**Background**
Kebab shops with a large trade need one person all day to carve the spit by hand, beside the heat. They want an automatic gas doner kebab cutting robot with three burner banks: it grills a standing block of meat, turns it and cuts it into thin strips by itself. We plan 60 machines a year.

**Goals**
- Take blocks up to 800 mm across, 1,200 mm high and 600 kg.
- Cut strips 0.5 to 5 mm thick, set by the operator without tools.
- Cut one full-height strip at least every 15 s. Allow for 50 N of cutting force.
- Give 78 kW of gas heat over the whole height of the block. As the meat shrinks to the bare spit, no burner bank may be left more than 300 mm from its surface.
- Catch the fat and let the staff empty it during the day.

**Constraints**
- Height 2,300 mm, to stand under existing extraction hoods.
- Floor space 1,750 mm wide and 2,150 mm deep, doors shut, with every moving part at its furthest reach.
- Empty mass no more than 650 kg.
- Natural gas at 21 to 50 mbar through a G1/2 connection.
- Single-phase 230 V, no more than 2 kW.
- Every burner needs flame failure protection. One emergency stop must shut the gas and halt all motion.
- Fat, smoke and radiant heat all day; hosed down every evening. Surfaces that meet food must be stainless and easy to clean.

**Our shop**
We are a catering equipment maker with sheet metal, tube, welding, machining and assembly departments. Outside suppliers offer castings, mouldings, forgings, springs, coatings, electronics and standard machine parts.

# The design

**What the block asks of the machine**

The meat stands from 700 to 1,900 mm above the floor. The blade must start above it and finish below it, so I take 1,325 mm of lift. It must also work from a radius of 400 mm down to the spit tube, so the feed gets 425 mm. That puts the edge between 491 and 66 mm from the spit's axis.

A strip every 15 s sets the speed. At 300 mm/s, down and up take 2 × 1,325 / 300 = 8.8 s. Backing off and closing in by 120 mm at 150 mm/s adds 1.6 s.

**A column beside the heat**

A gantry over the spit would keep the floor clear. But only 400 mm remain between the top of the meat and the height limit, and a carriage with this stroke can't stow its ram there. It would also hang in the flue gas.

So both linear axes stand in a closed column to the left, behind an insulated heat wall. Of the moving parts only a bent tube leaves it, through a slot closed by two bellows. The cost is a long overhang, 768 mm sideways.

**Lift: a belt, not a screw**

A 16 × 10 ball screw would turn at 1,800 rpm for 300 mm/s. With about 1,600 mm between bearings its highest safe speed, 80% of the critical one, is near 770 rpm, so it would whip. A thicker one with a longer lead would run, but gives the motor some 6 kg to spin up at each stroke. I use a 30 mm wide 8M steel-cord belt.

The moving parts are estimated at 38 kg. With the cutting force the belt must hold 38 × 9.81 + 50 = 423 N. The 2.39 N m motor, 10:1 reducer and 30.6 mm pulley radius give 2.39 × 10 / 0.0306 = 780 N before losses; I rate the axis at 700 N. The 3.2 N m brake holds 1,050 N. Two strands at 1,050 N put 2.1 kN on the pulley, and the reducer's taper roller bearings are chosen for 2.5 kN.

Four size 20 carriages guide the plate. The arm's overhang loads each by less than 1 kN, against a rating of 17.8 kN.

**Arm and slice thickness**

The arm is a 60.3 × 4 mm stainless tube in two slit clamps. A 50 N push bends it back by about 0.5 mm at the head, as much as the thinnest strip. Setting the thickness by axis position therefore fails. Instead a feeler bar rides on the meat just under the blade, and bends away with it. A thumb screw moves the feeler through 4.5 mm, which is the range from 0.5 to 5 mm. A sensor reads its swing and steers the feed.

The feed screw needs 300 × 0.010 / 2π = 0.48 N m for its 300 N; the motor gives 1.27. It moves level, so it has no brake.

The 140 mm blade is screwed to a hub on the spindle of a frameless motor. A belt drive would put another set of pulleys where fat collects. At 3,000 rpm and 1.1 N m it gives 346 W. Bearings, lip seal and motor lie in a turned aluminium housing and its cap.

**Turning 600 kg**

The block's inertia is ½ × 600 × 0.4² = 48 kg m². Reaching 3 rpm in 0.3 s takes 50 N m, and the cutting force at the rim adds 20. The drive gives 120 N m through a 300:1 worm gearbox, which also holds the spit while the blade passes. A plain planetary reducer would need a brake or steady motor torque for that.

The meat stands on a 16 mm disc. With all 6,000 N spread round its rim, the stress at the 45 mm neck of a 12 mm disc would be 6,000 × 92.5 / 3,393 = 164 MPa. Against the 205 MPa yield of 304 steel, that margin of 1.25 is too thin under 600 kg. With 16 mm the stress is 164 × (12 / 16)² = 92 MPa. Two taper roller bearings carry the shaft. At the top a 25 mm pin turns in two forks behind a locked latch.

**Heat that follows the meat**

At 3.25 kW each, 78 kW takes 24 ceramic radiants, eight in each bank. Fixed banks would have to clear the 400 mm radius, and so would stand over 340 mm from the bare spit tube. I put all three on a carriage with 305 mm of travel, and hinge the outer two through 25°. Fully in, the middle bank is 253 mm from the bare tube and the wings 267 mm. The block shrinks over hours, so the operator moves them by hand and clamps them; motors would add drives in the hottest place. Wings and clamps get hot, so each wing has a grip of heat-resistant plastic on its back, and the clamp screws have wings of the same plastic.

The left wing's back faces the column. Its taps therefore stand on its inner chamfer, and bent pipes lead to the jets.

**Made sixty times a year**

This volume doesn't carry moulds or casting patterns. The frame is sawn 304 box tube, TIG welded. Most covers are laser cut and folded from 1.2 and 1.5 mm sheet, which also holds the mass down. The lift rails need better accuracy than a weldment gives, so their pads are milled after welding. The feed's brackets are 6061 aluminium, to keep the moving mass low. Spindle, hubs and bearing housing are turned.

Motors, reducers, rails, ball screw, radiants, gas taps, valve and electronics are bought, except for one small output board of our own.

**Gas, leads and stopping**

A double solenoid valve with a governor feeds the banks. Each radiant has a tap with a thermocouple, and its own igniter. Every moving hose bends only in the plane of its motion. The main one is an upright arch, whose legs come no closer than 395 mm.

The leads to the feed and the head run through drag chains, and those to the head continue inside the arm. The emergency stop cuts the gas at once and brakes all four drives; 0.5 s later it removes their torque. A timer then blocks the gas for 90 s, so that every flame failure device has closed.

**Assembly, cleaning and service**

The frame comes first, then spit drive, lift and feed. Heat wall, control plate and front panel follow, then arm and head, rear and side doors, tray, burners and spit. The electronics are reached through a rear hatch, the lift through a side door on lift-off hinges.

For cleaning, the feeler bar pulls out, the grilles lift off and the blade comes off with one screw. Fat runs down a tray sloped by 0.5° into a standard pail.

**Check against the brief**

- Block 800 × 1,200 mm, 600 kg: met; the disc's margin on yield is 205 / 92 = 2.2, and still 127 / 92 = 1.4 if it gets to 200 °C. The retracted blade and feeler clear it by over 85 mm.
- Strips 0.5 to 5 mm: the setting range is met; thickness on meat is to be tested.
- One strip in 15 s: 10.4 s plus acceleration; to be tested. Full height is missed near the spit: inside a radius of 115 + 25 = 140 mm the strip ends 45 - 10 = 35 mm above the disc. The disc must be reshaped so that the edge can pass, or the buyer asked whether this ring of meat may stay.
- 78 kW over the block's height: 24 × 3.25 kW are fitted, and the radiants reach from 655 to 1,975 mm above the floor. The output with a 21 mbar supply is to be tested.
- Burners within 300 mm: met, 267 mm at worst.
- Fat removal in use: missed. The pail comes out wherever the burners stand, but the tray ends 170 mm in front of the spit's axis, the block at 400 mm. It must reach past the block; keeping the strips out has to be worked out.
- Height 2,300 mm: met at 2,296 mm with the feet as set. Raising them by more than 4 mm breaks the limit. They also screw in by up to 29 mm, which takes up the frame's welding tolerance.
- Floor space: met without the guard, 1,575 mm wide and 1,920 mm deep with the arm out. That leaves the guard 175 mm in width and 230 mm in depth.
- Mass 650 kg: to be weighed with the guard on. The nominal mass is 520 kg; my sum of the parts is nearer 578 kg, which leaves 72 kg for guard and longer tray.
- G1/2 gas connection: met by the valve's inlet. Its governor is meant to give 17 mbar from 21 to 50; to be tested.
- 230 V, 2 kW: met. Lift, feed, blade and spit at their ratings give 210 + 45 + 346 + 38 = 639 W; with losses and controls that takes about 1 kW. All four peaks at once give 360 + 135 + 597 + 63 = 1,155 W, which leaves 845 W for the rest.
- Flame failure: fitted on all 24 radiants, to be tested. Emergency stop: to be tested, above all that the blade stops within 0.5 s.
- Stainless where it meets food: met by spit, blade, feeler, tray and the sheet guard behind the blade. Missed by the feeler's aluminium yoke: it reaches as far forward as the edge, so an uneven block can touch it. It must be made of stainless or covered with it. Cleaning and hosing down: to be tested.
- Fat, smoke and radiant heat all day: not shown. How hot the blade motor, the bellows and the column get at full gas has to be worked out, then measured.

There are weak spots. Over the last 45 mm of the cut the controller keeps the blade's edge 25 mm off the spit's disc. If it failed, the blade could shatter there. So a 12 mm plate, welded to the left front post, catches the arm first when it comes down too far in; the feeler, which hangs lowest, is then still 6 mm or more from the disc. The lift's peak of 1,200 N and the 373 N weight of the moving parts press on the plate up to 235 mm from the post, and stress the post with 1,573 × 235 / 7,160 = 52 MPa. The blow comes on top: at 300 mm/s the moving parts bring ½ × 38 × 0.3² = 1.7 J, and the motor's rotor adds to it. Whether arm, plate and post take that is to be tested. After any gas cut the operator waits 90 s, then relights each radiant from the rear. The blade is open where it meets the meat, so the site needs its own risk assessment. That keeps no hand out: arm and blade need a guard whose door stops all four drives, within the floor space left. This need is missed. How the block gets in, and how the staff reach strips, pail and burners, has to be worked out.

The model below has neither the longer tray nor this guard, nor a stainless yoke. We can't release it until all three are made and the ring of meat above the disc is settled.

design.py (build123d, millimetres) builds the pieces and their assembly, and ends with product, the parts list, where each made piece names the folder of its shop programs. Its other words: bodies: what moves as one, the first standing still; joins: how the copies of a body hold; joints: a tree, each at 0 in the pose drawn; stops: copies that meet at the end of a range; couples: gears, screws, belts and cables; springs: their two ends; cables: drawn only; order: each copy with the way it comes from, and how far; show: about six seconds of the product at work; slings: cloth or cord fast to two bodies; bends: pressed aside as the other moves; carries: the load of its use; yearly: how many are made in a year; spec: the ratings, loads, sizes and flows of such a product; drives: what moves each axis; tools: tool points with their payload. Part 1 of 7:

FILE: design.py
"""Automatic gas doner cutting robot with three burner banks. Origin: on the floor under the spit."""
import math

from build123d import *


# ---------------------------------------------------------------- sizes
SKIN, COVER_R = 1.5, 3  # all covers; inside radius of the long ones and the head's
WIDE, NARROW, WALL, HEAVY_WALL, CORNER = 60, 40, 3, 4, 4  # frame tubes 60 x 40 and 40 x 40
CAP = 2  # plates that close the tubes

# frame
LEFT, RIGHT, FRONT, BACK = -920, 510, -170, 1140  # outline of the base
FACE = 25  # front of the column and of the posts
BASE_UNDER = 135
BASE_TOP = BASE_UNDER + WIDE
BASE_MID = BASE_UNDER + WIDE / 2
BAY = RIGHT - WIDE  # half the clear width between the side frames
SIDE_X = RIGHT - WIDE / 2
SIDE_TOP, TOP = 538, 2270
SIDE_MID, TOP_MID, TOP_UNDER = SIDE_TOP - NARROW / 2, TOP - NARROW / 2, TOP - NARROW
FRONT_POST_Y, REAR_POST_Y = FACE + NARROW / 2, BACK - NARROW / 2
CORNER_X = LEFT + SKIN + NARROW / 2  # the column's hidden corner posts
CORNER_YS = (FRONT_POST_Y + SKIN, REAR_POST_Y - SKIN)
TOP_BEAM_Y = 90
FOOT_PLATE = (NARROW, 120, 6)
FOOT_YS, MIDDLE_FOOT_Y = (-100, 1078), -70
FOOT_D, FOOT_THREAD, FOOT_H = 80, 20, 160
PEDESTAL_YS, PEDESTAL_TOP, PEDESTAL_PAD = (-120, 145), 368, 10
ARM_STOP_Y, ARM_STOP_TOP, ARM_STOP = -210, 683, (12, 120, 30)  # its front end and its top; its thickness, and its height at the post and at the tip

# column
LID_OVER, LID_SIDE_OVER, LID_LIP = 20, 15, 45
SEAM_Y, SEAM = 984, 3  # between the heat wall and the rear door; it is filled with silicone
WALL_GAPS, HEAT_SLOT = (5, 8), 8  # under and over the heat wall, and by how much its slots are longer than wide: for the frame's tolerance and the heat
LAP_BAR, LAP_STUD_IN, LAP_STUD_PITCH = (4, 40), 25, 200  # the bars that close these gaps, and their studs
CHANNEL_W, CHANNEL_D, THIN_SKIN, STIFFENER_L = 60, 16, 1.2, 880  # behind the seam, the heat wall and the side door
INSULATION, INSULATION_Z, INSULATION_PITCH = (850, 500, 25), 548, 562
DOOR_YS, DOOR_ZS, DOOR_D, DOOR_GAP, DOOR_STIFFENER_PITCH = (57, 1000), (172, 2212), 18, 4, 510  # the side door, and the gap that its seal closes
SEAL_W, SEAL_GRIP, SEAL_BULB = 12, 8, 6
HINGE_AT, HINGE_D, HINGE_L, HINGE_PITCH, DOOR_BUFFER_H, DOOR_OPEN = (-937, 1011), 14, 80, 800, 25, 172.4
DOOR_LOCK_Y, DOOR_LOCK_ZS, DOOR_LOCK_L, DOOR_CAM, CAM_RAMP = 95, (420, 1270, 1960), 50, (45, 20, 5), (5, 3.5)
SWITCH_PANEL_W, SWITCH_PANEL_D, SWITCH_Z, HEADER_H = 120, 25, 950, 60  # the fixed panel behind the side door, and the strip over it
DUCT_W, DUCT_H, DUCT_X, DUCT_ZS, DUCT_TIE_PITCH = 30, 20, -902, (1090, 2110), 140  # for the leads that cross the lift's way
ARM_X, ARM_Z = -768, 1768
SURROUND_W, SURROUND_D, SURROUND_BOTTOM, SURROUND_FLANGE, SLOT_W = 160, 25, 450, 18, 72
SURROUND_SCREW_PITCH, SURROUND_SCREWS = 282.5, 7
SLIDER_W, SLIDER_H = 100, 116
BELLOWS_W, BELLOWS_D, BELLOWS_FOLDS = 150, 18, (54, 56)
CAMERA_X, CAMERA_Z, CAMERA_D = -890, 2162, 62
SKIN_SCREW_ZS = (600, 980, 1360, 1740, 2120)
DOOR_SCREW_ZS = (260, 730, 1200, 1670, 2140)
HATCH_XS, HATCH_ZS, HATCH_LAP = (-858, -544), (570, 1950), 26  # the opening to the control plate
GASKET_T, GASKET_GAP, GASKET_SPACER_D = 3, 2, 12  # the hatch's foam, free and squeezed, and the spacers in it

# control box
BOX_W, BOX_H, BOX_D, BOX_R, BOX_TILT = 195, 326, 55, 12, 15
BEZEL, FASCIA = (189, 298, 2), (177, 282, 1)
BOX_CENTRE = (-928, -134, 1313)  # middle of its face
SCREEN_W, SCREEN_H, SCREEN_UP, STOP_DOWN = 90, 158, 24, 112
BRACKET_W, BRACKET_H, BRACKET_X, BRACKET_Z, BRACKET_RISE = 50, 80, -892, 1163, 45
BRACKET_FOOT_T, BOX_BACK_T = 8, 3

# profile rails: width, height, pitch, screw, counterbore, its depth; block: top, gap, width, length, steel length, holes along, across, thread depth
RAIL_20 = dict(w=20, h=17.5, pitch=60, screw=5, head=9.5, sink=8.5, top=30, gap=4.6, bw=44, bl=77.5, steel=50.5, along=36, across=32, deep=6)
RAIL_30 = dict(w=28, h=26, pitch=80, screw=8, head=14, sink=12, top=45, gap=6, bw=60, bl=97.4, steel=70, along=40, across=40, deep=10)

# lift
# At the foot of the stroke the blade's edge is 10 under the meat; over the last 45 the controller keeps the edge 25 off the spit's disc, and so the arm clear of its stop.
LIFT_UP, LIFT_DOWN = 230, 1095
PLATE = 12  # lift plate and feed slide
MAST_FACE, MAST_YS = -638, (170, 650)
PAD_W, PAD_T, PAD_SHOULDER = 30, 12, 2  # bars on the masts, whose seats and shoulders for the rails are milled in one set-up after welding
LIFT_RAIL_L, LIFT_RAIL_Z = 1680, 1346
LIFT_BLOCK_ZS = (-105, 125)  # from the arm's axis, as are all heights on the lift plate
LIFT_PLATE_YS, LIFT_PLATE_ZS = (40, 830), (-140, 160)
LIFT_BACK = MAST_FACE - RAIL_20["top"]
LIFT_FRONT = LIFT_BACK - PLATE
BELT_X, BELT_Y, BELT_W, BELT_PITCH, BELT_TEETH, PULLEY_TEETH = MAST_FACE + WIDE / 2, 271, 30, 8, 486, 24
PULLEY_R = BELT_PITCH * PULLEY_TEETH / 2 / math.pi
BELT_IN, BELT_OUT = PULLEY_R - 0.7, PULLEY_R + 1.5
PULLEY_Z = 290
IDLER_Z = PULLEY_Z + BELT_PITCH * (BELT_TEETH - PULLEY_TEETH) / 2
MOTOR_PLATE_Y, MOTOR_PLATE = 300, 10
LIFT_RATIO, OVERRUN = 10, 5  # overrun: from the end of an axis's range to its buffer

# feed
FEED_IN = 425
SLIDE_Y, SLIDE_L, SLIDE_H, SLIDE_TAIL = 180, 200, 160, 4
SLIDE_BACK = LIFT_FRONT - RAIL_20["top"]
SLIDE_FRONT = SLIDE_BACK - PLATE
FEED_RAIL_L, FEED_RAIL_Y, FEED_RAIL_Z, FEED_BLOCK_Y = 650, 392, 55, 60
CLAMP_T, CLAMP_HALF = 25, 46
BALL_X, BALL_Z, BALL_D, BALL_LEAD = -750, 78, 16, 10
NOSE_Y, NOSE_T, THRUST_Y, THRUST_T, FEED_MOUNT_Y = 40, 20, 725, 25, 810

# arm and head
ARM_D, ARM_WALL, ARM_BEND, ARM_Y, ARM_END, ARM_TAIL = 60.3, 4, 120, -600, 104, 265
HEAD_Y, HEAD_Z, HEAD_TILT = -535, 1850, 7
COVER_W, COVER_H, COVER_L = 96, 96, 165
COVER_PLAY = 0.5  # the folded cover is so much wider, to go over the head plate and the cheeks
HEAD_PLATE, CHEEK = 10, 8
GUARD_HALF, GUARD_TOP, GUARD_FLAP, GUARD_RIM, GUARD_T = 80, 88, 58, 34, 2
BLADE_D, BLADE_Y, BLADE_T, BLADE_DISH = 140, 34, 2, 6  # dished, so that its screw lies behind the edge
MOTOR_D, MOTOR_END, STATOR_D, STATOR_L, ROTOR_BORE = 76, -100, 60, 25, 33
SLICE, SLICE_RANGE = 3, (0.5, 5)
# The feeler is a ski under the blade's edge; its lever, spring, sensor and setting stand to the left of the slice's way.
# Pressed back by 5 of its 12 degrees, its crest lies one slice behind the edge, so the sensor reads both too deep and too shallow
YOKE_Z, YOKE_T, FEELER_Y, FEELER_SWING = -32, 20, 26, 12
SKI_D, SKI_PLAY, SKI_AT, SKI_XS = 16, 0.05, (2, -49), (-134, 36)  # its middle, seen from the pivot
WING_H, WING_LEAN, WING_KNOBS = 220, 4, 20

# spit
SPIT_D, SPIT_WALL, SPIT_CAP, SPIT_BOTTOM, SPIT_TOP = 114.3, 4, 8, 700, 1984
DISC_D, DISC_T, NECK_D, NECK_Z, SQUARE, PIN_D, PIN_TOP = 230, 16, 45, 657, 30, 25, 2258
HUB_D, HUB_BOTTOM, HUB_TOP = 124, 533, 603
DRIVE_PLATE, HOUSING_D, HOUSING_TOP, SHAFT_TOP, SHAFT_SHOULDER, SHAFT_BOTTOM = 12, 100, 545, 570, 548, 256
DRIVE_TOP = PEDESTAL_TOP + DRIVE_PLATE
CUP_ZS, TAPER = (411, 511), (40, 80, 19.75, 18, 16)  # 30208: bore, outside, width, cone, cup
WORM_OFFSET, WORM_Z, SPIT_RATIO = 63, 304, 300
HOLDER_W, HOLDER_D, HOLDER_Y, HOLDER_BOTTOM, HOLDER_TOP = 90, 80, 60, 2131, 2294
FORK_HALVES = (30, 44)
FORK_ZS, FORK_T, LATCH_Z, LATCH_PIVOT, LATCH_OPEN = (2137, 2219), 8, 2244, (28, 30), 44.8

# tray and skirt
TRAY_Z, TRAY_YS, TRAY_FLARE, TRAY_RIM, TRAY_LIP = 481, (-165, 1090), 27, 528, 21
TRAY_FALL, RIB_YS, RIB_DEPTHS, RIB_T = 0.5, (120, 460, 800), (5, 30), 3  # degrees toward the spouts; ribs that keep the floor flat
SKIRT_Y, SKIRT_TOP, SKIRT_BAND, SKIRT_SCREW_ZS = -145, 505, 32, (237, 450, 487)
SPOUTS, SPOUT_L, SPOUT_D = ((310, 150), (385, 340)), 79, 25
COLLAR_D, COLLAR_TOP = 108, 540

# burners
CARRIAGE_IN, CARRIAGE_OUT = 200, 105  # fully in, the wings still clear the front post and the side plate clears the pail
BURNER_RAIL_L, BURNER_RAIL_X, BURNER_RAIL_Y, BURNER_BLOCK_YS = 800, SIDE_X - 8, 525, (585, 765)
DECK_T, DECK_YS, DECK_LIP, DECK_UPSTAND, DECK_RETURN = 4, (522, 840), 22, 32, 22
DECK_UNDER = SIDE_TOP + RAIL_30["top"]
DECK_TOP = DECK_UNDER + DECK_T
SIDE_PLATE_X, SIDE_PLATE_YS, SIDE_PLATE_ZS, SIDE_PLATE_T = 538, (434, 960), (367, 528), 3
BANK_Y, BANK_H, BANK_HALF, BANK_SIDE, BANK_D, BANK_BACK_HALF = 510, 1424, 162, 105, 215, 77
TRIM, RECESS, END_PLATE, LINK_T, BANK_CAP_LIP = 45, 40, 8, 8, 24
OPENING = BANK_HALF - TRIM
BANK_Z = DECK_TOP + LINK_T + END_PLATE
PIVOT_X, PIVOT_IN_BANK, WING_ANGLE, WING_SWING = 195, (139, 13), 30, 25
RADIANTS, RADIANT_PITCH = 8, 170
RODS, ROD_PITCH, ROD_D, ROD_Y = 67, 21, 6, 14
VENT_ROWS, VENT_PITCH, VENT_ACROSS, VENT_MID, VENT = 16, 87.5, 52, 730, (40, 6)
MANIFOLD, MANIFOLD_Z, DISTRIBUTOR, DISTRIBUTOR_XS, FEED_BRANCH_L = 25, 25, 40, (-440, 280), 130
VALVE_FOOT_T = 4
TAP_PIPE = 17  # gas way behind the tap's front plate

# control plate
CONTROL_X, CONTROL_Y, CONTROL_W, CONTROL_T = -706, 950, 330, 2
CONTROL_SHIM = 4  # picked to suit the welded frame, whose rivet nuts are drilled after welding, to the covers' own pattern
BOARD_L, BOARD_W, BOARD_T, BOARD_HOLES, BOARD_TERMINALS = 90, 60, 1.6, (80, 50), (24, 22)

# ---------------------------------------------------------------- placing, screws and stock shapes
PX, NX, PY, NY, PZ, NZ = (1, 0, 0), (-1, 0, 0), (0, 1, 0), (0, -1, 0), (0, 0, 1), (0, 0, -1)
UP = (Align.CENTER, Align.CENTER, Align.MIN)
DOWN = (Align.CENTER, Align.CENTER, Align.MAX)
BOTH = (-1, 1)
PITCH = {3: 0.5, 4: 0.7, 5: 0.8, 6: 1, 8: 1.25, 10: 1.5, 12: 1.75, 20: 2.5}
CLEARANCE = {3: 3.4, 4: 4.5, 4.2: 4.8, 5: 5.5, 6: 6.6, 8: 9, 10: 11}
TAPPING_PILOT = 3.3
RIVET_NUT_D, RIVET_NUT_HEAD, RIVET_NUT_L = 7, 9, 12  # M5, countersunk
SNUG, TIGHT, SLIDING = 0.01, 0.02, 0.02  # interference of a ball bearing's ring, and of a roller bearing's or a dowel; play of a ring that floats or is bonded
LEAD_IN = 0.5  # chamfer at the mouth of a close bore
AT = {}  # where the copies of each piece stand
SCREWS = {}  # standard, diameter and length of each kind of screw


def on(origin, z=PZ, x=None):
    """A place with its z along that way."""
    return Location(Plane(origin, x or (PY if z in (PX, NX) else PX), z))


def polar(r, angle):
    return r * math.cos(math.radians(angle)), r * math.sin(math.radians(angle))


def ring_of(place, r, count=4, first=45):
    return [place * Pos(*polar(r, first + 360 * k / count)) for k in range(count)]


def row(count, pitch, middle=0):
    return [middle + (k - (count - 1) / 2) * pitch for k in range(count)]


def screws(name, standard, d, length, places):
    SCREWS[name], AT[name] = (standard, d, length), places


def under(piece, name):
    """The places of these screws in the coordinates of a piece."""
    return Locations(*[AT[piece][0].inverse() * place for place in AT[name]])


def clearance_holes(piece, *names):
    for name in names:
        standard, d, length = SCREWS[name]
        with under(piece, name):
            Cylinder(CLEARANCE[d] / 2, length, align=DOWN, mode=Mode.SUBTRACT)
            if standard == "ISO10642":
                Cone(0, 1.13 * d, 1.13 * d, align=DOWN, mode=Mode.SUBTRACT)


def tapped_holes(piece, *names, blind=False):
    """Threads through a wall or plate; blind ones are drilled on past the thread. Tapping screws get their pilot."""
    for name in names:
        standard, d, length = SCREWS[name]
        with under(piece, name):
            if blind:
                Cylinder(d / 2, length + 2 * PITCH[d], align=DOWN, mode=Mode.SUBTRACT)
                Cylinder((d - PITCH[d]) / 2, length + 4.5 * PITCH[d], align=DOWN, mode=Mode.SUBTRACT)
            else:
                Cylinder((TAPPING_PILOT if standard == "TAPPING" else d) / 2, length + 6, align=DOWN, mode=Mode.SUBTRACT)


def slotted_holes(piece, name, width):
    """Upright slots, which let a sheet grow with the heat."""
    with under(piece, name):
        add(Pos(0, 0, -10) * Rot(0, 0, 90) * make_key(width, 20, width + HEAT_SLOT), mode=Mode.SUBTRACT)


def rivet_nut_hole():
    Cylinder(RIVET_NUT_D / 2, RIVET_NUT_L, align=DOWN, mode=Mode.SUBTRACT)
    Cone(RIVET_NUT_D / 2, RIVET_NUT_HEAD / 2, (RIVET_NUT_HEAD - RIVET_NUT_D) / 2, align=DOWN, mode=Mode.SUBTRACT)


def slab(x0, x1, y0, y1, z0, z1, mode=Mode.ADD):
    with Locations((min(x0, x1), min(y0, y1), min(z0, z1))):
        Box(abs(x1 - x0), abs(y1 - y0), abs(z1 - z0), align=Align.MIN, mode=mode)


def boss(d, z0, z1, at=(0, 0), mode=Mode.ADD):
    with Locations((*at, min(z0, z1))):
        Cylinder(d / 2, abs(z1 - z0), align=UP, mode=mode)


def bore(d, z0, z1, at=(0, 0)):
    boss(d, z0, z1, at, Mode.SUBTRACT)


def lead_in(d, z, at=(0, 0), way=PZ):
    with Locations(on((*at, z), way)):
        Cone(d / 2, d / 2 + LEAD_IN, LEAD_IN, align=DOWN, mode=Mode.SUBTRACT)


def drilled(d, depth):
    """A hole along +z that ends in the drill's point."""
    add(turned((0, 0), (d, 0), (d, depth), (0, depth + 0.3 * d)), mode=Mode.SUBTRACT)


def dowel_holes(piece, d, length, *names):
    """A dowel's place is its outer end; the hole goes 2 past its tip."""
    for name in names:
        with under(piece, name):
            drilled(d, length + 2)


def outline(*corners):
    """A face through corners (x, y), or (x, y, radius) where they are rounded."""
    face = Face(Wire.make_polygon([c[:2] for c in corners]))
    for x, y, r in (c for c in corners if len(c) > 2):
        face = face.fillet_2d(r, [face.vertices().sort_by_distance((x, y, 0))[0]])
    return face


def turned(*profile):
    """A round body from its half section (diameter, z)."""
    with BuildPart() as body:
        revolve(Plane.XZ * outline(*[(d / 2, z) for d, z in profile]), Axis.Z)
    return body.part


def sleeve(inside, outside, length):
    return turned((inside, 0), (outside, 0), (outside, length), (inside, length))


def box_tube(w, h, length, wall=WALL, start=0, end=0):
    """A sawn tube along z from 0, measured on its axis; the cuts slope by start and end degrees across h."""
    with BuildPart() as tube:
        with BuildSketch(Plane.XY.offset(-h)):
            RectangleRounded(w, h, max(CORNER, wall + 1))
            RectangleRounded(w - 2 * wall, h - 2 * wall, max(CORNER, wall + 1) - wall, mode=Mode.SUBTRACT)
        extrude(amount=length + 2 * h)
        split(bisect_by=Plane.XY.rotated((start, 0, 0)), keep=Keep.TOP)
        split(bisect_by=Plane((0, 0, length), z_dir=Plane.XY.rotated((end, 0, 0)).z_dir), keep=Keep.BOTTOM)
    return tube.part


def folded(points, t=SKIN, radius=None):
    """The section of a folded sheet. The points run along one face, the metal lies to their left, bends have an inside radius of t unless one is given."""
    radius = radius or t
    points = [Vector(*p) for p in points]
    ways = [(b - a).normalized() for a, b in zip(points, points[1:])]
    lefts = [Vector(-w.Y, w.X) for w in ways]
    edges, ends = [], []
    for depth in (0, t):
        here = points[0] + lefts[0] * depth
        for k in range(1, len(ways)):
            turn = math.atan2(ways[k - 1].cross(ways[k]).Z, ways[k - 1].dot(ways[k]))
            r = radius + t if turn > 0 else -radius
            centre = points[k] - ways[k - 1] * (r * math.tan(turn / 2)) + lefts[k - 1] * r
            arc = [centre - n.normalized() * (r - depth) for n in (lefts[k - 1], lefts[k - 1] + lefts[k], lefts[k])]
            edges += [Edge.make_line(here, arc[0]), Edge.make_three_point_arc(*arc)]
            here = arc[2]
        edges.append(Edge.make_line(here, points[-1] + lefts[-1] * depth))
    ends = [Edge.make_line(points[k], points[k] + lefts[k] * t) for k in (0, -1)]
    return Face(Wire.combine(edges + ends)[0])


def channel(w, depth, length, t, radius=None):
    """Folded from sheet; it runs along z, with its back on y = 0."""
    with BuildPart() as body:
        extrude(folded([(-w / 2, depth), (-w / 2, 0), (w / 2, 0), (w / 2, depth)], t, radius), length / 2, both=True)
    return body.part


def pan(corners, heights, t=SKIN, radius=None, gap=0.2):
    """A sheet on z = 0 with a flange folded up along each side that has a height. The corners are the outside ones, counter-clockwise."""
    corners, bend = [Vector(*c) for c in corners], (radius or t) + t
    ways = [(b - a).normalized() for a, b in zip(corners, corners[1:] + corners[:1])]
    lefts = [Vector(-w.Y, w.X) for w in ways]

    def inset(k, before, after):
        a, b = corners[k] + lefts[k - 1] * before, corners[k] + lefts[k] * after
        return a + ways[k - 1] * ((b - a).dot(lefts[k]) / ways[k - 1].dot(lefts[k]))

    floor = [inset(k, bend * bool(heights[k - 1]), bend * bool(heights[k])) for k in range(len(corners))]
    rim = [inset(k, t * bool(heights[k - 1]), t * bool(heights[k])) for k in range(len(corners))]
    with BuildPart() as sheet:
        extrude(outline(*[(p.X, p.Y) for p in floor]), t, dir=PZ)
        for k, height in enumerate(heights):
            if height:
                after = (k + 1) % len(corners)
                first, last = (t * (ways[n - 1].dot(ways[n]) > 0.1) for n in (k, after))  # reliefs at blunt corners
                across = Plane(floor[k] + ways[k] * first, -lefts[k], -ways[k])
                extrude(across * folded([(-t / 2, 0), (bend, 0), (bend, height)], t, radius), (floor[after] - floor[k]).length - first - last, dir=ways[k])
                a, b = rim[k] + ways[k] * gap * bool(heights[k - 1]), rim[after] - ways[k] * gap * bool(heights[after])
                wall = [a, b, b - lefts[k] * t, a - lefts[k] * t]
                extrude(Pos(0, 0, bend + t / 2) * outline(*[(p.X, p.Y) for p in wall]), height - bend - t / 2, dir=PZ)
    return sheet.part


def rectangle(x0, x1, y0, y1):
    return [(x0, y0), (x1, y0), (x1, y1), (x0, y1)]


def plate(t, *corners):
    with BuildPart() as body:
        extrude(outline(*corners), t, dir=PZ)
    return body.part


def rounded(x0, x1, y0, y1, r):
    return [(*c, r) for c in rectangle(x0, x1, y0, y1)]


# ---------------------------------------------------------------- standard parts
HEADS = {"ISO4762": {3: (5.5, 3, 2.5), 4: (7, 4, 3), 5: (8.5, 5, 4), 6: (10, 6, 5), 8: (13, 8, 6), 10: (16, 10, 8)},
         "ISO7380": {3: (5.7, 1.65, 2), 4: (7.6, 2.2, 2.5), 5: (9.5, 2.75, 3), 6: (10.5, 3.3, 4), 8: (14, 4.4, 5)},
         "ISO10642": {5: (11.2, 3.1, 3), 6: (13.4, 3.7, 4)}, "ISO4026": {4: (4, 0, 2), 10: (10, 0, 5)}, "TAPPING": {4.2: (8, 3.4, 2.5)},
         "ISO7379": {6: (13, 5.5, 4), 8: (16, 7, 5), 10: (18, 8, 6)}}  # head diameter, height, key
SHOULDER_THREAD = {6: 11, 8: 13, 10: 16}
NUTS = {3: (5.5, 2.4), 4: (7, 3.2), 6: (10, 5.2), 8: (13, 6.8), 20: (30, 18)}


def make_screw(name):
    standard, d, length = SCREWS[name]
    head, high, key = HEADS[standard][d]
    shank = [(d, 1 - length), (d - 1.2, -length), (0, -length)]
    if standard == "ISO10642":
        top, profile = 0, [(0, 0), (head, 0), (d, -high), *shank]
    elif standard == "ISO4026":
        top, profile = 0, [(0, 0), (d, 0), *shank]
    elif standard == "ISO4762":
        top, profile = high, [(0, high), (head - 0.8, high), (head, high - 0.4), (head, 0), (d, 0), *shank]
    elif standard == "ISO7379":  # length: shoulder and thread together
        seat = SHOULDER_THREAD[d] - length
        top, profile = high, [(0, high), (head - 1, high), (head, high - 0.5), (head, 0), (d + 1.97, 0), (d + 1.97, seat), (d, seat), *shank]
    else:
        top, profile = high, [(0, high), (0.5 * head, high), (0.85 * head, 0.55 * high), (head, 0.15 * high), (head, 0), (d, 0), *shank]
    with BuildPart() as screw:
        add(turned(*profile))
        with BuildSketch(Plane.XY.offset(top)):
            RegularPolygon(key / 2, 6, major_radius=False)
        extrude(amount=-0.55 * (high or d), mode=Mode.SUBTRACT)
    return screw.part


def make_nut(d):
    flats, high = NUTS[d]
    with BuildPart() as nut:
        with BuildSketch():
            RegularPolygon(flats / 2, 6, major_radius=False)
            Circle(d / 2, mode=Mode.SUBTRACT)
        extrude(amount=high)
    return nut.part


def make_flange_nut():
    """DIN 6923 M6."""
    with BuildPart() as nut:
        add(turned((6, 0), (14.2, 0), (14.2, 1.1), (9.5, 2.2), (9.5, 6), (6, 6)))
        add(Pos(0, 0, 0.8) * make_nut(6))
    return nut.part


def make_dowel(d, length):
    return turned((0, 0), (d - 0.8, 0), (d, 0.4), (d, length - 0.4), (d - 0.8, length), (0, length))


def make_rivet_nut():
    """As it is put in; setting folds its thin neck to a collar behind the wall."""
    neck, length = RIVET_NUT_L / 2, RIVET_NUT_L
    return turned((5.6, 0), (RIVET_NUT_HEAD, 0), (RIVET_NUT_D, (RIVET_NUT_D - RIVET_NUT_HEAD) / 2), (RIVET_NUT_D, 0.4 - length), (RIVET_NUT_D - 0.8, -length), (5, -length), (5, -neck), (5.6, -neck))


def make_weld_stud(d, length, flange):
    return turned((0, 0), (flange, 0), (flange, 1), (d, 1), (d, length), (0, length))


def make_o_ring(inside, cord):
    with BuildPart() as ring:
        Torus((inside + cord) / 2, cord / 2)
    return ring.part


def make_inner_ring(inside, outside, width):
    return sleeve(inside, inside + 0.32 * (outside - inside), width)


def make_outer_ring(inside, outside, width):
    """With the balls and their seals, which stand back from the faces."""
    race, rim = inside + 0.32 * (outside - inside) + 0.2, outside - 0.25 * (outside - inside)
    return turned((race, 0.3), (rim, 0.3), (rim, 0), (outside, 0), (outside, width), (rim, width), (rim, width - 0.3), (race, width - 0.3))


def make_clip(groove, outside, t, gap):
    with BuildPart() as clip:
        add(sleeve(groove, outside, t))
        slab(0, outside, -gap / 2, gap / 2, 0, t, Mode.SUBTRACT)
    return clip.part


def make_buffer(d, high, stud, stud_length):
    return turned((0, -stud_length), (stud, -stud_length), (stud, 0), (d, 0), (d, high - 1), (d - 2, high), (0, high))


def make_lip_seal(inside, outside, width):
    middle = (inside + outside) / 2
    return turned((outside, 0), (outside, width), (inside + 2, width), (inside, width / 2), (inside + 2, 1), (middle - 3, 1), (middle - 3, width - 2), (outside - 4, width - 2), (outside - 4, 0))


def make_proximity_switch(d, length):
    """Its sensing face lies on z = 0."""
    return turned((0, 0), (d - 1, 0), (d, -0.5), (d, 6 - length), (d - 3, 6 - length), (d - 3, -length), (0, -length))


def rail_section(size, play=0):
    w, n, h = size["w"] / 2 + play, 0.365 * size["w"] + play, size["h"]
    half = [(w, -play), (w, 0.45 * h), (n, 0.58 * h), (n, 0.68 * h), (w, 0.8 * h), (w, 0.95 * h + play), (w - 0.05 * h, h + play)]
    return Plane.YZ * outline(*half, *[(-y, z) for y, z in reversed(half)])


def rail_holes(size, length):
    return row(int((length - 18) // size["pitch"]) + 1, size["pitch"])


def rail_screws(size, length, rails):
    return [rail * Pos(x, 0, size["h"] - size["sink"]) for rail in rails for x in rail_holes(size, length)]


def block_holes(size):
    return [(i * size["along"] / 2, j * size["across"] / 2) for i in BOTH for j in BOTH]


def block_screws(size, blocks, through):
    return [block * Pos(x, y, size["top"] + through) for block in blocks for x, y in block_holes(size)]


def make_rail(size, length):
    with BuildPart() as rail:
        extrude(rail_section(size), length / 2, both=True)
        with Locations(*[(x, 0, size["h"]) for x in rail_holes(size, length)]):
            CounterBoreHole((size["screw"] + 1) / 2, size["head"] / 2, size["sink"], size["h"])
    return rail.part


def make_block(size):
    with BuildPart() as block:
        slab(-size["steel"] / 2, size["steel"] / 2, -size["bw"] / 2, size["bw"] / 2, size["gap"], size["top"])
        slab(-size["bl"] / 2, size["bl"] / 2, 1 - size["bw"] / 2, size["bw"] / 2 - 1, size["gap"], size["top"] - 1.5)  # end caps with wipers
        extrude(rail_section(size, 0.1), size["bl"], both=True, mode=Mode.SUBTRACT)
        for at in block_holes(size):
            bore(size["screw"], size["top"] - size["deep"], size["top"], at)
    return block.part


SERVO_60 = dict(side=60, length=105, pilot=50, circle=70, screw=5, shaft=14, out=30, flange=8, key=5)
SERVO_80 = dict(side=80, length=165, pilot=70, circle=90, screw=6, shaft=19, out=35, flange=10, key=6)


def make_servo_case(size):
    """Its flange face lies on z = 0, the shaft points up."""
    half = size["side"] / 2
    with BuildPart() as case:
        extrude(outline(*rounded(-half, half, -half, half, 4)), size["flange"], dir=NZ)
        cut = 0.3 * size["side"]
        side = [(half, cut - half), (half, half - cut), (half - cut, half), (cut - half, half)]
        extrude(outline(*side, *[(-x, -y) for x, y in side]), size["length"] - 25, dir=NZ)
        boss(size["side"] - 4, -size["length"], 0)  # encoder cover
        boss(size["pilot"], 0, 3)
        slab(-9, 9, 0, half + 12, -size["length"] + 27, -size["length"] + 47)  # socket for the hybrid cable
        bore(size["shaft"] + 0.1, -size["length"] + 30, 3)
        bore(0.45 * size["side"] + 1, -size["length"] + 39.9, -19.9)
        for k in range(4):
            bore(CLEARANCE[size["screw"]], -size["flange"], 0, polar(size["circle"] / 2, 45 + 90 * k))
    return case.part


def make_servo_shaft(size):
    """With its rotor and its key."""
    with BuildPart() as shaft:
        add(turned((0, 30.5 - size["length"]), (size["shaft"], 30.5 - size["length"]), (size["shaft"], size["out"] - 0.5), (size["shaft"] - 1, size["out"]), (0, size["out"])))
        boss(0.45 * size["side"], -size["length"] + 40, -20)
        slab(0, size["shaft"] / 2 + 0.4 * size["key"], -size["key"] / 2, size["key"] / 2, size["out"] - 22, size["out"] - 2)
    return shaft.part


def keyed_bore(size, z0, z1):
    """The seat for a servo motor's shaft and key."""
    bore(size["shaft"] + 0.03, z0, z1)
    slab(0, size["shaft"] / 2 + 0.4 * size["key"] + 0.3, -size["key"] / 2 - 0.05, size["key"] / 2 + 0.05, z0, z1, Mode.SUBTRACT)


def make_key(w, h, length):
    with BuildPart() as key:
        with BuildSketch():
            SlotOverall(length, w)
        extrude(amount=h)
    return key.part


# ---------------------------------------------------------------- frame: one TIG weldment
RAIL_XS = (LEFT + NARROW / 2, RIGHT - NARROW / 2)
MIDDLE_RAIL_X = NARROW / 2 - RIGHT
FEET = [(x, y) for x in RAIL_XS for y in FOOT_YS] + [(0, MIDDLE_FOOT_Y), (MIDDLE_RAIL_X, FOOT_YS[1] - 40)]
SILL_YS = (*MAST_YS, MOTOR_PLATE_Y + MOTOR_PLATE / 2, CONTROL_Y - NARROW / 2)
TIE_YS = (*CORNER_YS, *MAST_YS)
STUB_ENDS = (PEDESTAL_YS[0] - NARROW / 2, PEDESTAL_YS[1] + NARROW / 2)
SPINE_Y = HOLDER_Y + HOLDER_D
TIE_X = CORNER_X + NARROW / 2
POST_WAYS, POST_WAY_D = ((BRACKET_X - 3, BRACKET_Z), (CAMERA_X - 5, CAMERA_Z)), 22  # for the leads to the control box and the camera
# width, height, length, wall, and the slope of the two cuts
TUBES = {
    "Base rail": (NARROW, WIDE, BACK - FRONT - 2 * CAP, WALL, 0, 0),
    "Cross tube": (NARROW, WIDE, RIGHT - LEFT - 2 * NARROW, WALL, 0, 0),
    "Middle rail": (NARROW, WIDE, BACK - FACE - 2 * NARROW, WALL, 0, 0),
    "Sill": (NARROW, WIDE, -RIGHT - LEFT - NARROW, WALL, 0, 0),
    "Control sill": (NARROW, WIDE, -RIGHT - LEFT - NARROW, WALL, 0, 0),
    "Front stub": (NARROW, WIDE, FACE - STUB_ENDS[0], WALL, 0, 0),
    "Rear stub": (NARROW, WIDE, STUB_ENDS[1] - FACE - NARROW, WALL, 0, 0),
    "Pedestal post": (WIDE, NARROW, PEDESTAL_TOP - PEDESTAL_PAD - BASE_TOP, WALL, 0, 0),
    "Front side post": (WIDE, NARROW, SIDE_MID - BASE_TOP, HEAVY_WALL, 0, -45),
    "Rear side post": (WIDE, NARROW, SIDE_MID - BASE_TOP, HEAVY_WALL, 0, 45),
    "Right side rail": (WIDE, NARROW, REAR_POST_Y - FRONT_POST_Y, HEAVY_WALL, 45, -45),
    "Left side rail": (WIDE, NARROW, REAR_POST_Y - FRONT_POST_Y, HEAVY_WALL, 45, -45),
    "Rear beam": (NARROW, NARROW, 2 * BAY, WALL, 0, 0),
    "Front tall post": (WIDE, NARROW, TOP_MID - SIDE_TOP, WALL, 0, -45),
    "Rear tall post": (WIDE, NARROW, TOP_MID - SIDE_TOP, WALL, 0, 45),
    "Spine post": (WIDE, NARROW, TOP_MID - SIDE_TOP, WALL, 0, 45),
    "Top rail": (WIDE, NARROW, REAR_POST_Y - FRONT_POST_Y, WALL, 45, -45),
    "Spine": (WIDE, NARROW, REAR_POST_Y - SPINE_Y, WALL, 0, -45),
    "Front top beam": (NARROW, NARROW, BAY - HOLDER_W / 2, WALL, 0, 0),
    "Rear top beam": (NARROW, NARROW, BAY - WIDE / 2, WALL, 0, 0),
    "Front corner post": (NARROW, NARROW, TOP_UNDER - BASE_TOP, WALL, 0, 0),
    "Rear corner post": (NARROW, NARROW, TOP_UNDER - BASE_TOP, WALL, 0, 0),
    "Column rail": (NARROW, NARROW, CORNER_YS[1] - CORNER_YS[0] + NARROW, WALL, 0, 0),
    "Tie": (NARROW, NARROW, -RIGHT - TIE_X, WALL, 0, 0),
    "Idler tie": (NARROW, NARROW, -RIGHT - TIE_X, WALL, 0, 0),
    "Control tie": (NARROW, NARROW, -RIGHT - TIE_X, WALL, 0, 0),
    "Mast": (WIDE, NARROW, TOP_UNDER - BASE_TOP, WALL, 0, 0),
    "Holder box": (HOLDER_W, HOLDER_D, HOLDER_TOP - HOLDER_BOTTOM, HEAVY_WALL, 0, 0),
    "Holder stay": (WIDE, 20, 100, 2, 0, -30),
    "Deck stiffener": (NARROW, 20, 2 * (BURNER_RAIL_X - 35), 2, 0, 0),
    "Manifold": (MANIFOLD, MANIFOLD, BANK_H - 2 * MANIFOLD_Z, WALL, 0, 0),
    "Distributor": (DISTRIBUTOR, DISTRIBUTOR, DISTRIBUTOR_XS[1] - DISTRIBUTOR_XS[0], WALL, 0, 0),
    "Feed branch": (DISTRIBUTOR, DISTRIBUTOR, FEED_BRANCH_L, WALL, 0, 0),
}
AT["Base rail"] = [on((x, FRONT + CAP, BASE_MID), PY) for x in RAIL_XS]
AT["Cross tube"] = [on((LEFT + NARROW, y, BASE_MID), PX) for y in (FRONT_POST_Y, REAR_POST_Y)]
AT["Middle rail"] = [on((MIDDLE_RAIL_X, FACE + NARROW, BASE_MID), PY)]
AT["Sill"] = [on((LEFT + NARROW, y, BASE_MID), PX) for y in SILL_YS[:3]]
AT["Control sill"] = [on((LEFT + NARROW, SILL_YS[3], BASE_MID), PX)]
AT["Front stub"] = [on((0, STUB_ENDS[0], BASE_MID), PY)]
AT["Rear stub"] = [on((0, FACE + NARROW, BASE_MID), PY)]
AT["Pedestal post"] = [on((0, y, BASE_TOP)) for y in PEDESTAL_YS]
AT["Front side post"] = [on((s * SIDE_X, FRONT_POST_Y, BASE_TOP)) for s in BOTH]
AT["Rear side post"] = [on((s * SIDE_X, REAR_POST_Y, BASE_TOP)) for s in BOTH]
AT["Right side rail"] = [on((SIDE_X, FRONT_POST_Y, SIDE_MID), PY)]
AT["Left side rail"] = [on((-SIDE_X, FRONT_POST_Y, SIDE_MID), PY)]
AT["Rear beam"] = [on((-BAY, REAR_POST_Y, SIDE_MID), PX)]
AT["Front tall post"] = [on((-SIDE_X, FRONT_POST_Y, SIDE_TOP))]
AT["Rear tall post"] = [on((-SIDE_X, REAR_POST_Y, SIDE_TOP))]
AT["Spine post"] = [on((0, REAR_POST_Y, SIDE_TOP))]
AT["Top rail"] = [on((-SIDE_X, FRONT_POST_Y, TOP_MID), PY)]
AT["Spine"] = [on((0, SPINE_Y, TOP_MID), PY)]
AT["Front top beam"] = [on((-BAY, TOP_BEAM_Y, TOP_MID), PX)]
AT["Rear top beam"] = [on((-BAY, REAR_POST_Y, TOP_MID), PX)]
AT["Front corner post"] = [on((CORNER_X, CORNER_YS[0], BASE_TOP))]
AT["Rear corner post"] = [on((CORNER_X, CORNER_YS[1], BASE_TOP))]
AT["Column rail"] = [on((CORNER_X, FACE + SKIN, TOP_MID), PY)]
AT["Tie"] = [on((TIE_X, y, TOP_MID), PX) for y in TIE_YS]
AT["Idler tie"] = [on((TIE_X, BELT_Y, TOP_MID), PX)]
AT["Control tie"] = [on((TIE_X, SILL_YS[3], TOP_MID), PX)]
AT["Mast"] = [on((MAST_FACE + PAD_T + WIDE / 2, y, BASE_TOP)) for y in MAST_YS]
AT["Holder box"] = [on((0, HOLDER_Y + HOLDER_D / 2, HOLDER_BOTTOM))]
AT["Holder stay"] = [on((0, SPINE_Y, TOP + 10), PY, NX)]
AT["Holder cap"] = [on((0, HOLDER_Y + HOLDER_D / 2, HOLDER_TOP))]
AT["Arm stop"] = [on((-SIDE_X - ARM_STOP[0] / 2, FACE, ARM_STOP_TOP), PX)]
AT["Tube cap"] = [on((x, y, BASE_MID), PY) for x in RAIL_XS for y in (FRONT, BACK - CAP)] + [on((0, y, BASE_MID), PY) for y in (STUB_ENDS[0] - CAP, STUB_ENDS[1])]
AT["Pedestal pad"] = [on((0, y, PEDESTAL_TOP - PEDESTAL_PAD)) for y in PEDESTAL_YS]
AT["Foot plate"] = [on((x, y, BASE_UNDER - FOOT_PLATE[2])) for x, y in FEET]
AT["Foot nut"] = [on((x, y, BASE_UNDER - FOOT_PLATE[2] - NUTS[FOOT_THREAD][1])) for x, y in FEET]
AT["Levelling foot"] = [on((x, y, 0)) for x, y in FEET]
AT["Pail shelf"] = [on((SPOUTS[0][0], SPOUTS[0][1], BASE_TOP))]
NUT_BAR, PLUG_WELD_D, PLUG_WELD_Y = (20, 8, BURNER_RAIL_L + 20), 10, 320  # inside the side rails, for the burner rails' screws
CONDUIT_D, CONDUIT_X, CONDUIT_YS, SHELF_PLATE, SHELF_LIP = 20, MIDDLE_RAIL_X + 10, (330, 880), 4, 24  # for the spit motor's lead, and under the pail
AT["Nut bar"] = [on((s * BURNER_RAIL_X, BURNER_RAIL_Y - NUT_BAR[2] / 2, SIDE_TOP - HEAVY_WALL - NUT_BAR[1] / 2), PY) for s in BOTH]
AT["Conduit"] = [on((CONDUIT_X, CONDUIT_YS[0], BASE_TOP + CONDUIT_D / 2), PY)]
# the screws that go into rivet nuts: what they pass through, and the pieces that the nuts are set in
RIVETED = {
    "Control plate screw": (CONTROL_T, "Control sill"), "Control top screw": (CONTROL_T + CONTROL_SHIM, "Control tie"),
    "Skirt screw": (SKIN, "Front side post"), "Tray screw": (SKIN, "Left side rail", "Right side rail"),
    "Heat wall screw": (SKIN, "Left side rail"), "Gas valve screw": (VALVE_FOOT_T, "Rear beam"), "Front panel screw": (2 * SKIN, "Front tall post"), "Rear door screw": (SKIN, "Rear tall post"),
    "Corner screw": (SKIN, "Front corner post", "Rear corner post"), "Door buffer": (SKIN, "Rear corner post"), "Lid screw": (SKIN, "Column rail"),
    "Seam screw": (SKIN, "Seam channel"), "Hatch screw": (SKIN + GASKET_GAP, "Rear door"),
}


def make_tube(name):
    """A frame tube with the holes for its screws, rivet nuts, cables and the feet's stems."""
    w, h, length, wall, start, end = TUBES[name]
    with BuildPart() as tube:
        add(box_tube(w, h, length, wall, start, end))
        for screw, (through, *hosts) in RIVETED.items():
            if name in hosts:
                with under(name, screw), Locations((0, 0, -through)):
                    rivet_nut_hole()
        if name == "Holder box":
            clearance_holes(name, "Holder screw")
        if name in ("Base rail", "Middle rail", "Front stub"):
            with under(name, "Foot plate"):
                Cylinder(FOOT_THREAD / 2 + 1, 15, align=UP, mode=Mode.SUBTRACT)
        if name in ("Left side rail", "Right side rail"):
            clearance_holes(name, "Burner rail screw")
            with under(name, "Burner rail"), GridLocations(2 * PLUG_WELD_Y, 1, 2, 1):
                Cylinder(PLUG_WELD_D / 2, 10, align=DOWN, mode=Mode.SUBTRACT)
        if name == "Front corner post":
            for liner in ("Post sleeve", "Post grommet"):
                with under(name, liner):
                    Cylinder(POST_WAY_D / 2, h, align=DOWN, mode=Mode.SUBTRACT)
        if screw := {"Idler tie": "Tension screw", "Front corner post": "Bracket screw"}.get(name):  # its head goes in through the far wall
            clearance_holes(name, screw)
            with under(name, screw):
                Cylinder(8, h, align=UP, mode=Mode.SUBTRACT)
        for fitting, way in GAS_WAYS.items() if name in ("Manifold", "Distributor", "Feed branch") else ():
            with under(name, fitting):
                Cylinder(way / 2, 10, align=DOWN, mode=Mode.SUBTRACT)
    return tube.part


def make_nut_bar():
    w, h, length = NUT_BAR
    with BuildPart() as bar:
        Box(w, h, length, align=UP)
        tapped_holes("Nut bar", "Burner rail screw")
    return bar.part


def make_conduit():
    return sleeve(CONDUIT_D - 3, CONDUIT_D, CONDUIT_YS[1] - CONDUIT_YS[0])


def make_tube_cap():
    return plate(CAP, *rounded(-NARROW / 2, NARROW / 2, -WIDE / 2, WIDE / 2, CORNER))


def make_holder_cap():
    with BuildPart() as cap:
        add(plate(CAP, *rounded(-HOLDER_W / 2, HOLDER_W / 2, -HOLDER_D / 2, HOLDER_D / 2, CORNER + 1)))
    return cap.part


def make_arm_stop():
    """It catches the arm before the blade or the feeler can meet the spit's disc."""
    t, root, tip = ARM_STOP
    reach = ARM_STOP_Y - FACE
    return plate(t, (0, -root), (0, 0), (reach, 0), (reach, -tip, 10))


def make_pedestal_pad():
    with BuildPart() as pad:
        add(plate(PEDESTAL_PAD, *rounded(-WIDE / 2, WIDE / 2, -NARROW / 2, NARROW / 2, CORNER)))
        tapped_holes("Pedestal pad", "Pedestal screw")
    return pad.part


def make_foot_plate():
    w, length, t = FOOT_PLATE
    with BuildPart() as foot_plate:
        add(plate(t, *rounded(-w / 2, w / 2, -length / 2, length / 2, 3)))
        Hole(FOOT_THREAD / 2 + 1)
    return foot_plate.part


def make_levelling_foot():
    with BuildPart() as foot:
        add(turned((0, 0), (FOOT_D - 4, 0), (FOOT_D, 2), (FOOT_D, 8), (FOOT_D - 8, 14), (30, 34), (16, 36), (16, 40), (FOOT_THREAD, 42), (FOOT_THREAD, FOOT_H), (0, FOOT_H)))
        for z, high, flats in ((40, 12, 21), (66, 16, 30)):  # spanner flats and the adjusting hexagon
            with BuildSketch(Plane.XY.offset(z)):
                RegularPolygon(flats / 2, 6, major_radius=False)
            extrude(amount=high)
    return foot.part


def make_pail_shelf():
    """Lips at the front, the rear and the inner end keep the pail under its spout."""
    return pan(rectangle(-125, 130, FACE + 2 - SPOUTS[0][1], 75), (SHELF_LIP, 0, SHELF_LIP, SHELF_LIP), SHELF_PLATE)


# ---------------------------------------------------------------- column
WALL_X = -RIGHT  # the heat wall lies against the left face of the tall posts
SKIN_H = TOP_UNDER - BASE_TOP
SURROUND_Y = FACE - SURROUND_D
SURROUND_H = TOP_UNDER - SURROUND_BOTTOM - 4
SURROUND_MID = SURROUND_BOTTOM + SURROUND_H / 2
SURROUND_FACE, MITRE_END = (SURROUND_W - SLOT_W) / 2, SKIN + COVER_R + 1
WALL_Y, WALL_H = FACE + SKIN + COVER_R, SKIN_H - sum(WALL_GAPS)
WALL_MID, BAY_MID = BASE_TOP + WALL_GAPS[0] + WALL_H / 2, (FACE + BACK) / 2
DOOR_X, DOOR_MID = LEFT - DOOR_GAP - DOOR_D, sum(DOOR_ZS) / 2
DOOR_STIFFENER_ZS, LOCK_GRIP = row(3, DOOR_STIFFENER_PITCH, DOOR_MID), TIE_X - DOOR_X
DOORWAY_YS = (CORNER_YS[0] + NARROW / 2, CORNER_YS[1] - NARROW / 2 - SWITCH_PANEL_W)
DOORWAY, SWITCH_Y = DOORWAY_YS[1] - DOORWAY_YS[0], DOORWAY_YS[1] + SWITCH_PANEL_W / 2
FANS, INLET_AT = ((-770, 2100), (-770, 420)), (-620, 300)  # on the rear door
HOOD_W, HOOD_ZS, HOOD_D, HOOD_FLANGE, FILTER_T = 150, (-110, 85), 50, 18, 8  # the hoods open downward, and keep the wash out
GLAND_Y, GLAND_ZS = 1040, (260, 606)  # the leads to the spit motor and the gas valve leave the column here
GLANDS = {"Spit gland": 20, "Column gland": 16}
AT["Column floor"] = [on((LEFT + NARROW, FACE, BASE_UNDER - SKIN))]
AT["Post sleeve"], AT["Post grommet"] = ([on((x, CORNER_YS[0] + NARROW / 2, z), PY)] for x, z in POST_WAYS)
AT["Front panel"] = [on((LEFT, FACE, BASE_TOP))]
AT["Heat wall"] = [on((WALL_X - SKIN, WALL_Y, BASE_TOP + WALL_GAPS[0]), PX)]
AT["Insulation"] = [on((WALL_X - SKIN - INSULATION[2], 90, INSULATION_Z + k * INSULATION_PITCH), PX) for k in range(3)]
AT["Stiffener"] = [*[on((WALL_X - SKIN, (FACE + NARROW + SEAM_Y - CHANNEL_W / 2) / 2, INSULATION_Z + k * INSULATION_PITCH - CHANNEL_W / 2), PY, NZ) for k in (1, 2)],
                   *[on((DOOR_X + THIN_SKIN, sum(DOOR_YS) / 2, z), PY, PZ) for z in DOOR_STIFFENER_ZS]]
AT["Seam channel"] = [on((WALL_X - SKIN, SEAM_Y, WALL_MID), PZ, PY)]
AT["Seam seal"] = [on((WALL_X - SKIN, SEAM_Y, WALL_MID), PX)]
AT["Lap bar"] = [on((WALL_X + LAP_BAR[0] / 2, FACE + NARROW, z), PY) for z in (BASE_TOP + LAP_BAR[1] / 2, TOP_UNDER - LAP_BAR[1] / 2)]
AT["Lap stud"] = [on((WALL_X, y, z), NX) for z in (BASE_TOP + LAP_STUD_IN, TOP_UNDER - LAP_STUD_IN) for y in row(5, LAP_STUD_PITCH, BURNER_RAIL_Y)]
AT["Lap nut"] = [stud * Pos(0, 0, SKIN) for stud in AT["Lap stud"]]
AT["Rear door"] = [on((LEFT, BACK, BASE_TOP))]
AT["Hatch"] = [on((HATCH_XS[0], BACK + GASKET_GAP + SKIN, HATCH_ZS[0]), NY)]
AT["Hatch gasket"] = [AT["Hatch"][0] * Pos(0, 0, SKIN)]
AT["Side door"] = AT["Door seal"] = [on((DOOR_X, 0, 0), PX)]
AT["Hinge pin"] = AT["Hinge socket"] = [on((*HINGE_AT, z)) for z in row(3, HINGE_PITCH, DOOR_MID)]
AT["Door buffer"] = [on((LEFT, CORNER_YS[1], DOOR_STIFFENER_ZS[0]), NX)]
AT["Door lock"] = AT["Lock spindle"] = [on((DOOR_X, DOOR_LOCK_Y, z), NX) for z in DOOR_LOCK_ZS]
AT["Door lock nut"] = [lock * on((0, 0, -THIN_SKIN), NZ) for lock in AT["Door lock"]]
AT["Door cam"] = [lock * on((0, 0, -LOCK_GRIP), NZ, NX) for lock in AT["Door lock"]]
AT["Switch panel"] = [on((LEFT, SWITCH_Y, BASE_TOP + SKIN_H / 2), PZ, NY)]
AT["Door header"] = [on((LEFT, DOORWAY_YS[0], TOP_MID - HEADER_H), PX)]

AT["Cable duct"] = [on((DUCT_X, sum(DOORWAY_YS) / 2, z), PY, NX) for z in DUCT_ZS]
AT["Lid"] = [on((WALL_X, FACE, TOP + SKIN), NZ)]
AT["Surround side"] = [on((ARM_X, SURROUND_Y, SURROUND_MID), z, x) for z, x in ((PZ, PX), (NZ, NX))]
AT["Surround end"] = [on((ARM_X, SURROUND_Y, SURROUND_MID + s * SURROUND_H / 2), (s, 0, 0), PY) for s in BOTH]
AT["Upper bellows"] = [on((ARM_X, FACE - 3 - BELLOWS_D / 2, ARM_Z + SLIDER_H / 2))]
AT["Lower bellows"] = [on((ARM_X, FACE - 3 - BELLOWS_D / 2, SURROUND_BOTTOM + SKIN))]
BELLOWS_L = (SURROUND_BOTTOM + SURROUND_H - SKIN - ARM_Z - SLIDER_H / 2, ARM_Z - SLIDER_H / 2 - SURROUND_BOTTOM - SKIN)
AT["Camera"] = AT["Camera eye"] = [on((CAMERA_X, FACE, CAMERA_Z), NY)]
AT["Camera nut"] = [on((CAMERA_X - 5, FACE + SKIN, CAMERA_Z), PY)]
screws("Front panel screw", "ISO7380", 5, 16, [on((WALL_X - 2 * SKIN, FRONT_POST_Y, z), NX) for z in SKIN_SCREW_ZS])
screws("Heat wall screw", "ISO7380", 5, 16, [on((WALL_X - SKIN, y, SIDE_MID), NX) for y in (125, 525, 925)])
screws("Rear door screw", "ISO7380", 5, 16, [on((WALL_X - SKIN, REAR_POST_Y, z), NX) for z in SKIN_SCREW_ZS[::2]])
screws("Seam screw", "ISO7380", 5, 16, [on((WALL_X, SEAM_Y + CHANNEL_W / 4, z), PX) for z in row(5, 400, 1150)])
screws("Corner screw", "ISO7380", 5, 16, [on((LEFT, y, z), NX) for y in CORNER_YS for z in DOOR_SCREW_ZS])
screws("Cam screw", "ISO7380", 6, 10, [cam * Pos(0, 0, DOOR_CAM[2]) for cam in AT["Door cam"]])
screws("Lid screw", "ISO7380", 5, 16, [on((CORNER_X, y, TOP + SKIN)) for y in row(3, 450, BAY_MID)])
screws("Hatch screw", "ISO7380", 5, 16, [on((x + s * 14, BACK + GASKET_GAP + SKIN, z), PY) for s, x in zip(BOTH, HATCH_XS) for z in row(7, 225, sum(HATCH_ZS) / 2)])
AT["Hatch spacer"] = [screw * on((0, 0, -SKIN), NZ) for screw in AT["Hatch screw"]]  # they limit the gasket's squeeze
screws("Surround screw", "TAPPING", 4.2, 9.5, [on((ARM_X + s * (SURROUND_W / 2 + 10), FACE - SKIN, z), NY) for s in BOTH for z in row(SURROUND_SCREWS, SURROUND_SCREW_PITCH, SURROUND_MID)])


def make_column_floor():
    """It keeps hands and splashes from the lift's belt."""
    w, depth = WALL_X - LEFT - NARROW, BACK - FACE
    with BuildPart() as floor:
        add(plate(SKIN, *rounded(0.5, w - 0.5, 4, depth - 4, 3)))
        with Locations((w / 2, depth / 2)), GridLocations(1, 480, 1, 3):  # drains
            Hole(3)
    return floor.part


def make_post_sleeve():
    """It lines the leads' way through both walls of the post, the front panel and the bracket's foot."""
    with BuildPart() as liner:
        add(make_grommet(POST_WAY_D, WALL, 16))
        add(Pos(0, 0, -NARROW - BRACKET_FOOT_T - 2) * sleeve(16, POST_WAY_D - 1, NARROW + BRACKET_FOOT_T))
    return liner.part


def make_front_panel():
    w = WALL_X - SKIN - LEFT
    with BuildPart() as panel:
        extrude(folded([(0, NARROW), (0, 0), (w, 0), (w, NARROW)], radius=COVER_R), SKIN_H, dir=PZ)
        slab(ARM_X - LEFT - SLIDER_W / 2 - 2, ARM_X - LEFT + SLIDER_W / 2 + 2, -1, 5, ARM_Z - LIFT_DOWN - 75 - BASE_TOP, ARM_Z + LIFT_UP + 75 - BASE_TOP, Mode.SUBTRACT)
        with Locations(on((BRACKET_X - 3 - LEFT, 0, BRACKET_Z - BASE_TOP), PY)):
            Cylinder(11, 10, mode=Mode.SUBTRACT)
        with Locations(on((CAMERA_X - 5 - LEFT, 0, CAMERA_Z - BASE_TOP), PY)):
            Cylinder(6.25, 10, mode=Mode.SUBTRACT)
        slab(w - 2 * COVER_R, w + 1, -1, NARROW, SKIN_H - WALL_GAPS[1], SKIN_H, Mode.SUBTRACT)  # its flange passes under the tie
        clearance_holes("Front panel", "Front panel screw", "Corner screw", "Bracket screw")
        tapped_holes("Front panel", "Surround screw")
    return panel.part


def make_heat_wall():
    """The side rail locates it; it is held along all four edges, and grows up and down from there."""
    with BuildPart() as wall:
        add(plate(SKIN, *rounded(0, SEAM_Y - SEAM / 2 - WALL_Y, 0, WALL_H, 2)))
        clearance_holes("Heat wall", "Heat wall screw")
        slotted_holes("Heat wall", "Front panel screw", CLEARANCE[5])
        slotted_holes("Heat wall", "Lap stud", 8)
    return wall.part


def make_lap_bar():
    with BuildPart() as bar:
        Box(*LAP_BAR, BACK - FACE - 2 * NARROW, align=UP)
    return bar.part


def make_seam_channel():
    """Spot-welded behind the heat wall's rear edge; the rear door is screwed to its free half."""
    with BuildPart() as seam:
        add(channel(CHANNEL_W, CHANNEL_D, WALL_H, SKIN, COVER_R))
        with under("Seam channel", "Seam screw"), Locations((0, 0, -SKIN)):
            rivet_nut_hole()
    return seam.part


def make_seam_seal():
    return plate(SKIN, *rectangle(-SEAM / 2, SEAM / 2, -WALL_H / 2, WALL_H / 2))


def make_stiffener():
    return channel(CHANNEL_W, CHANNEL_D, STIFFENER_L, THIN_SKIN)
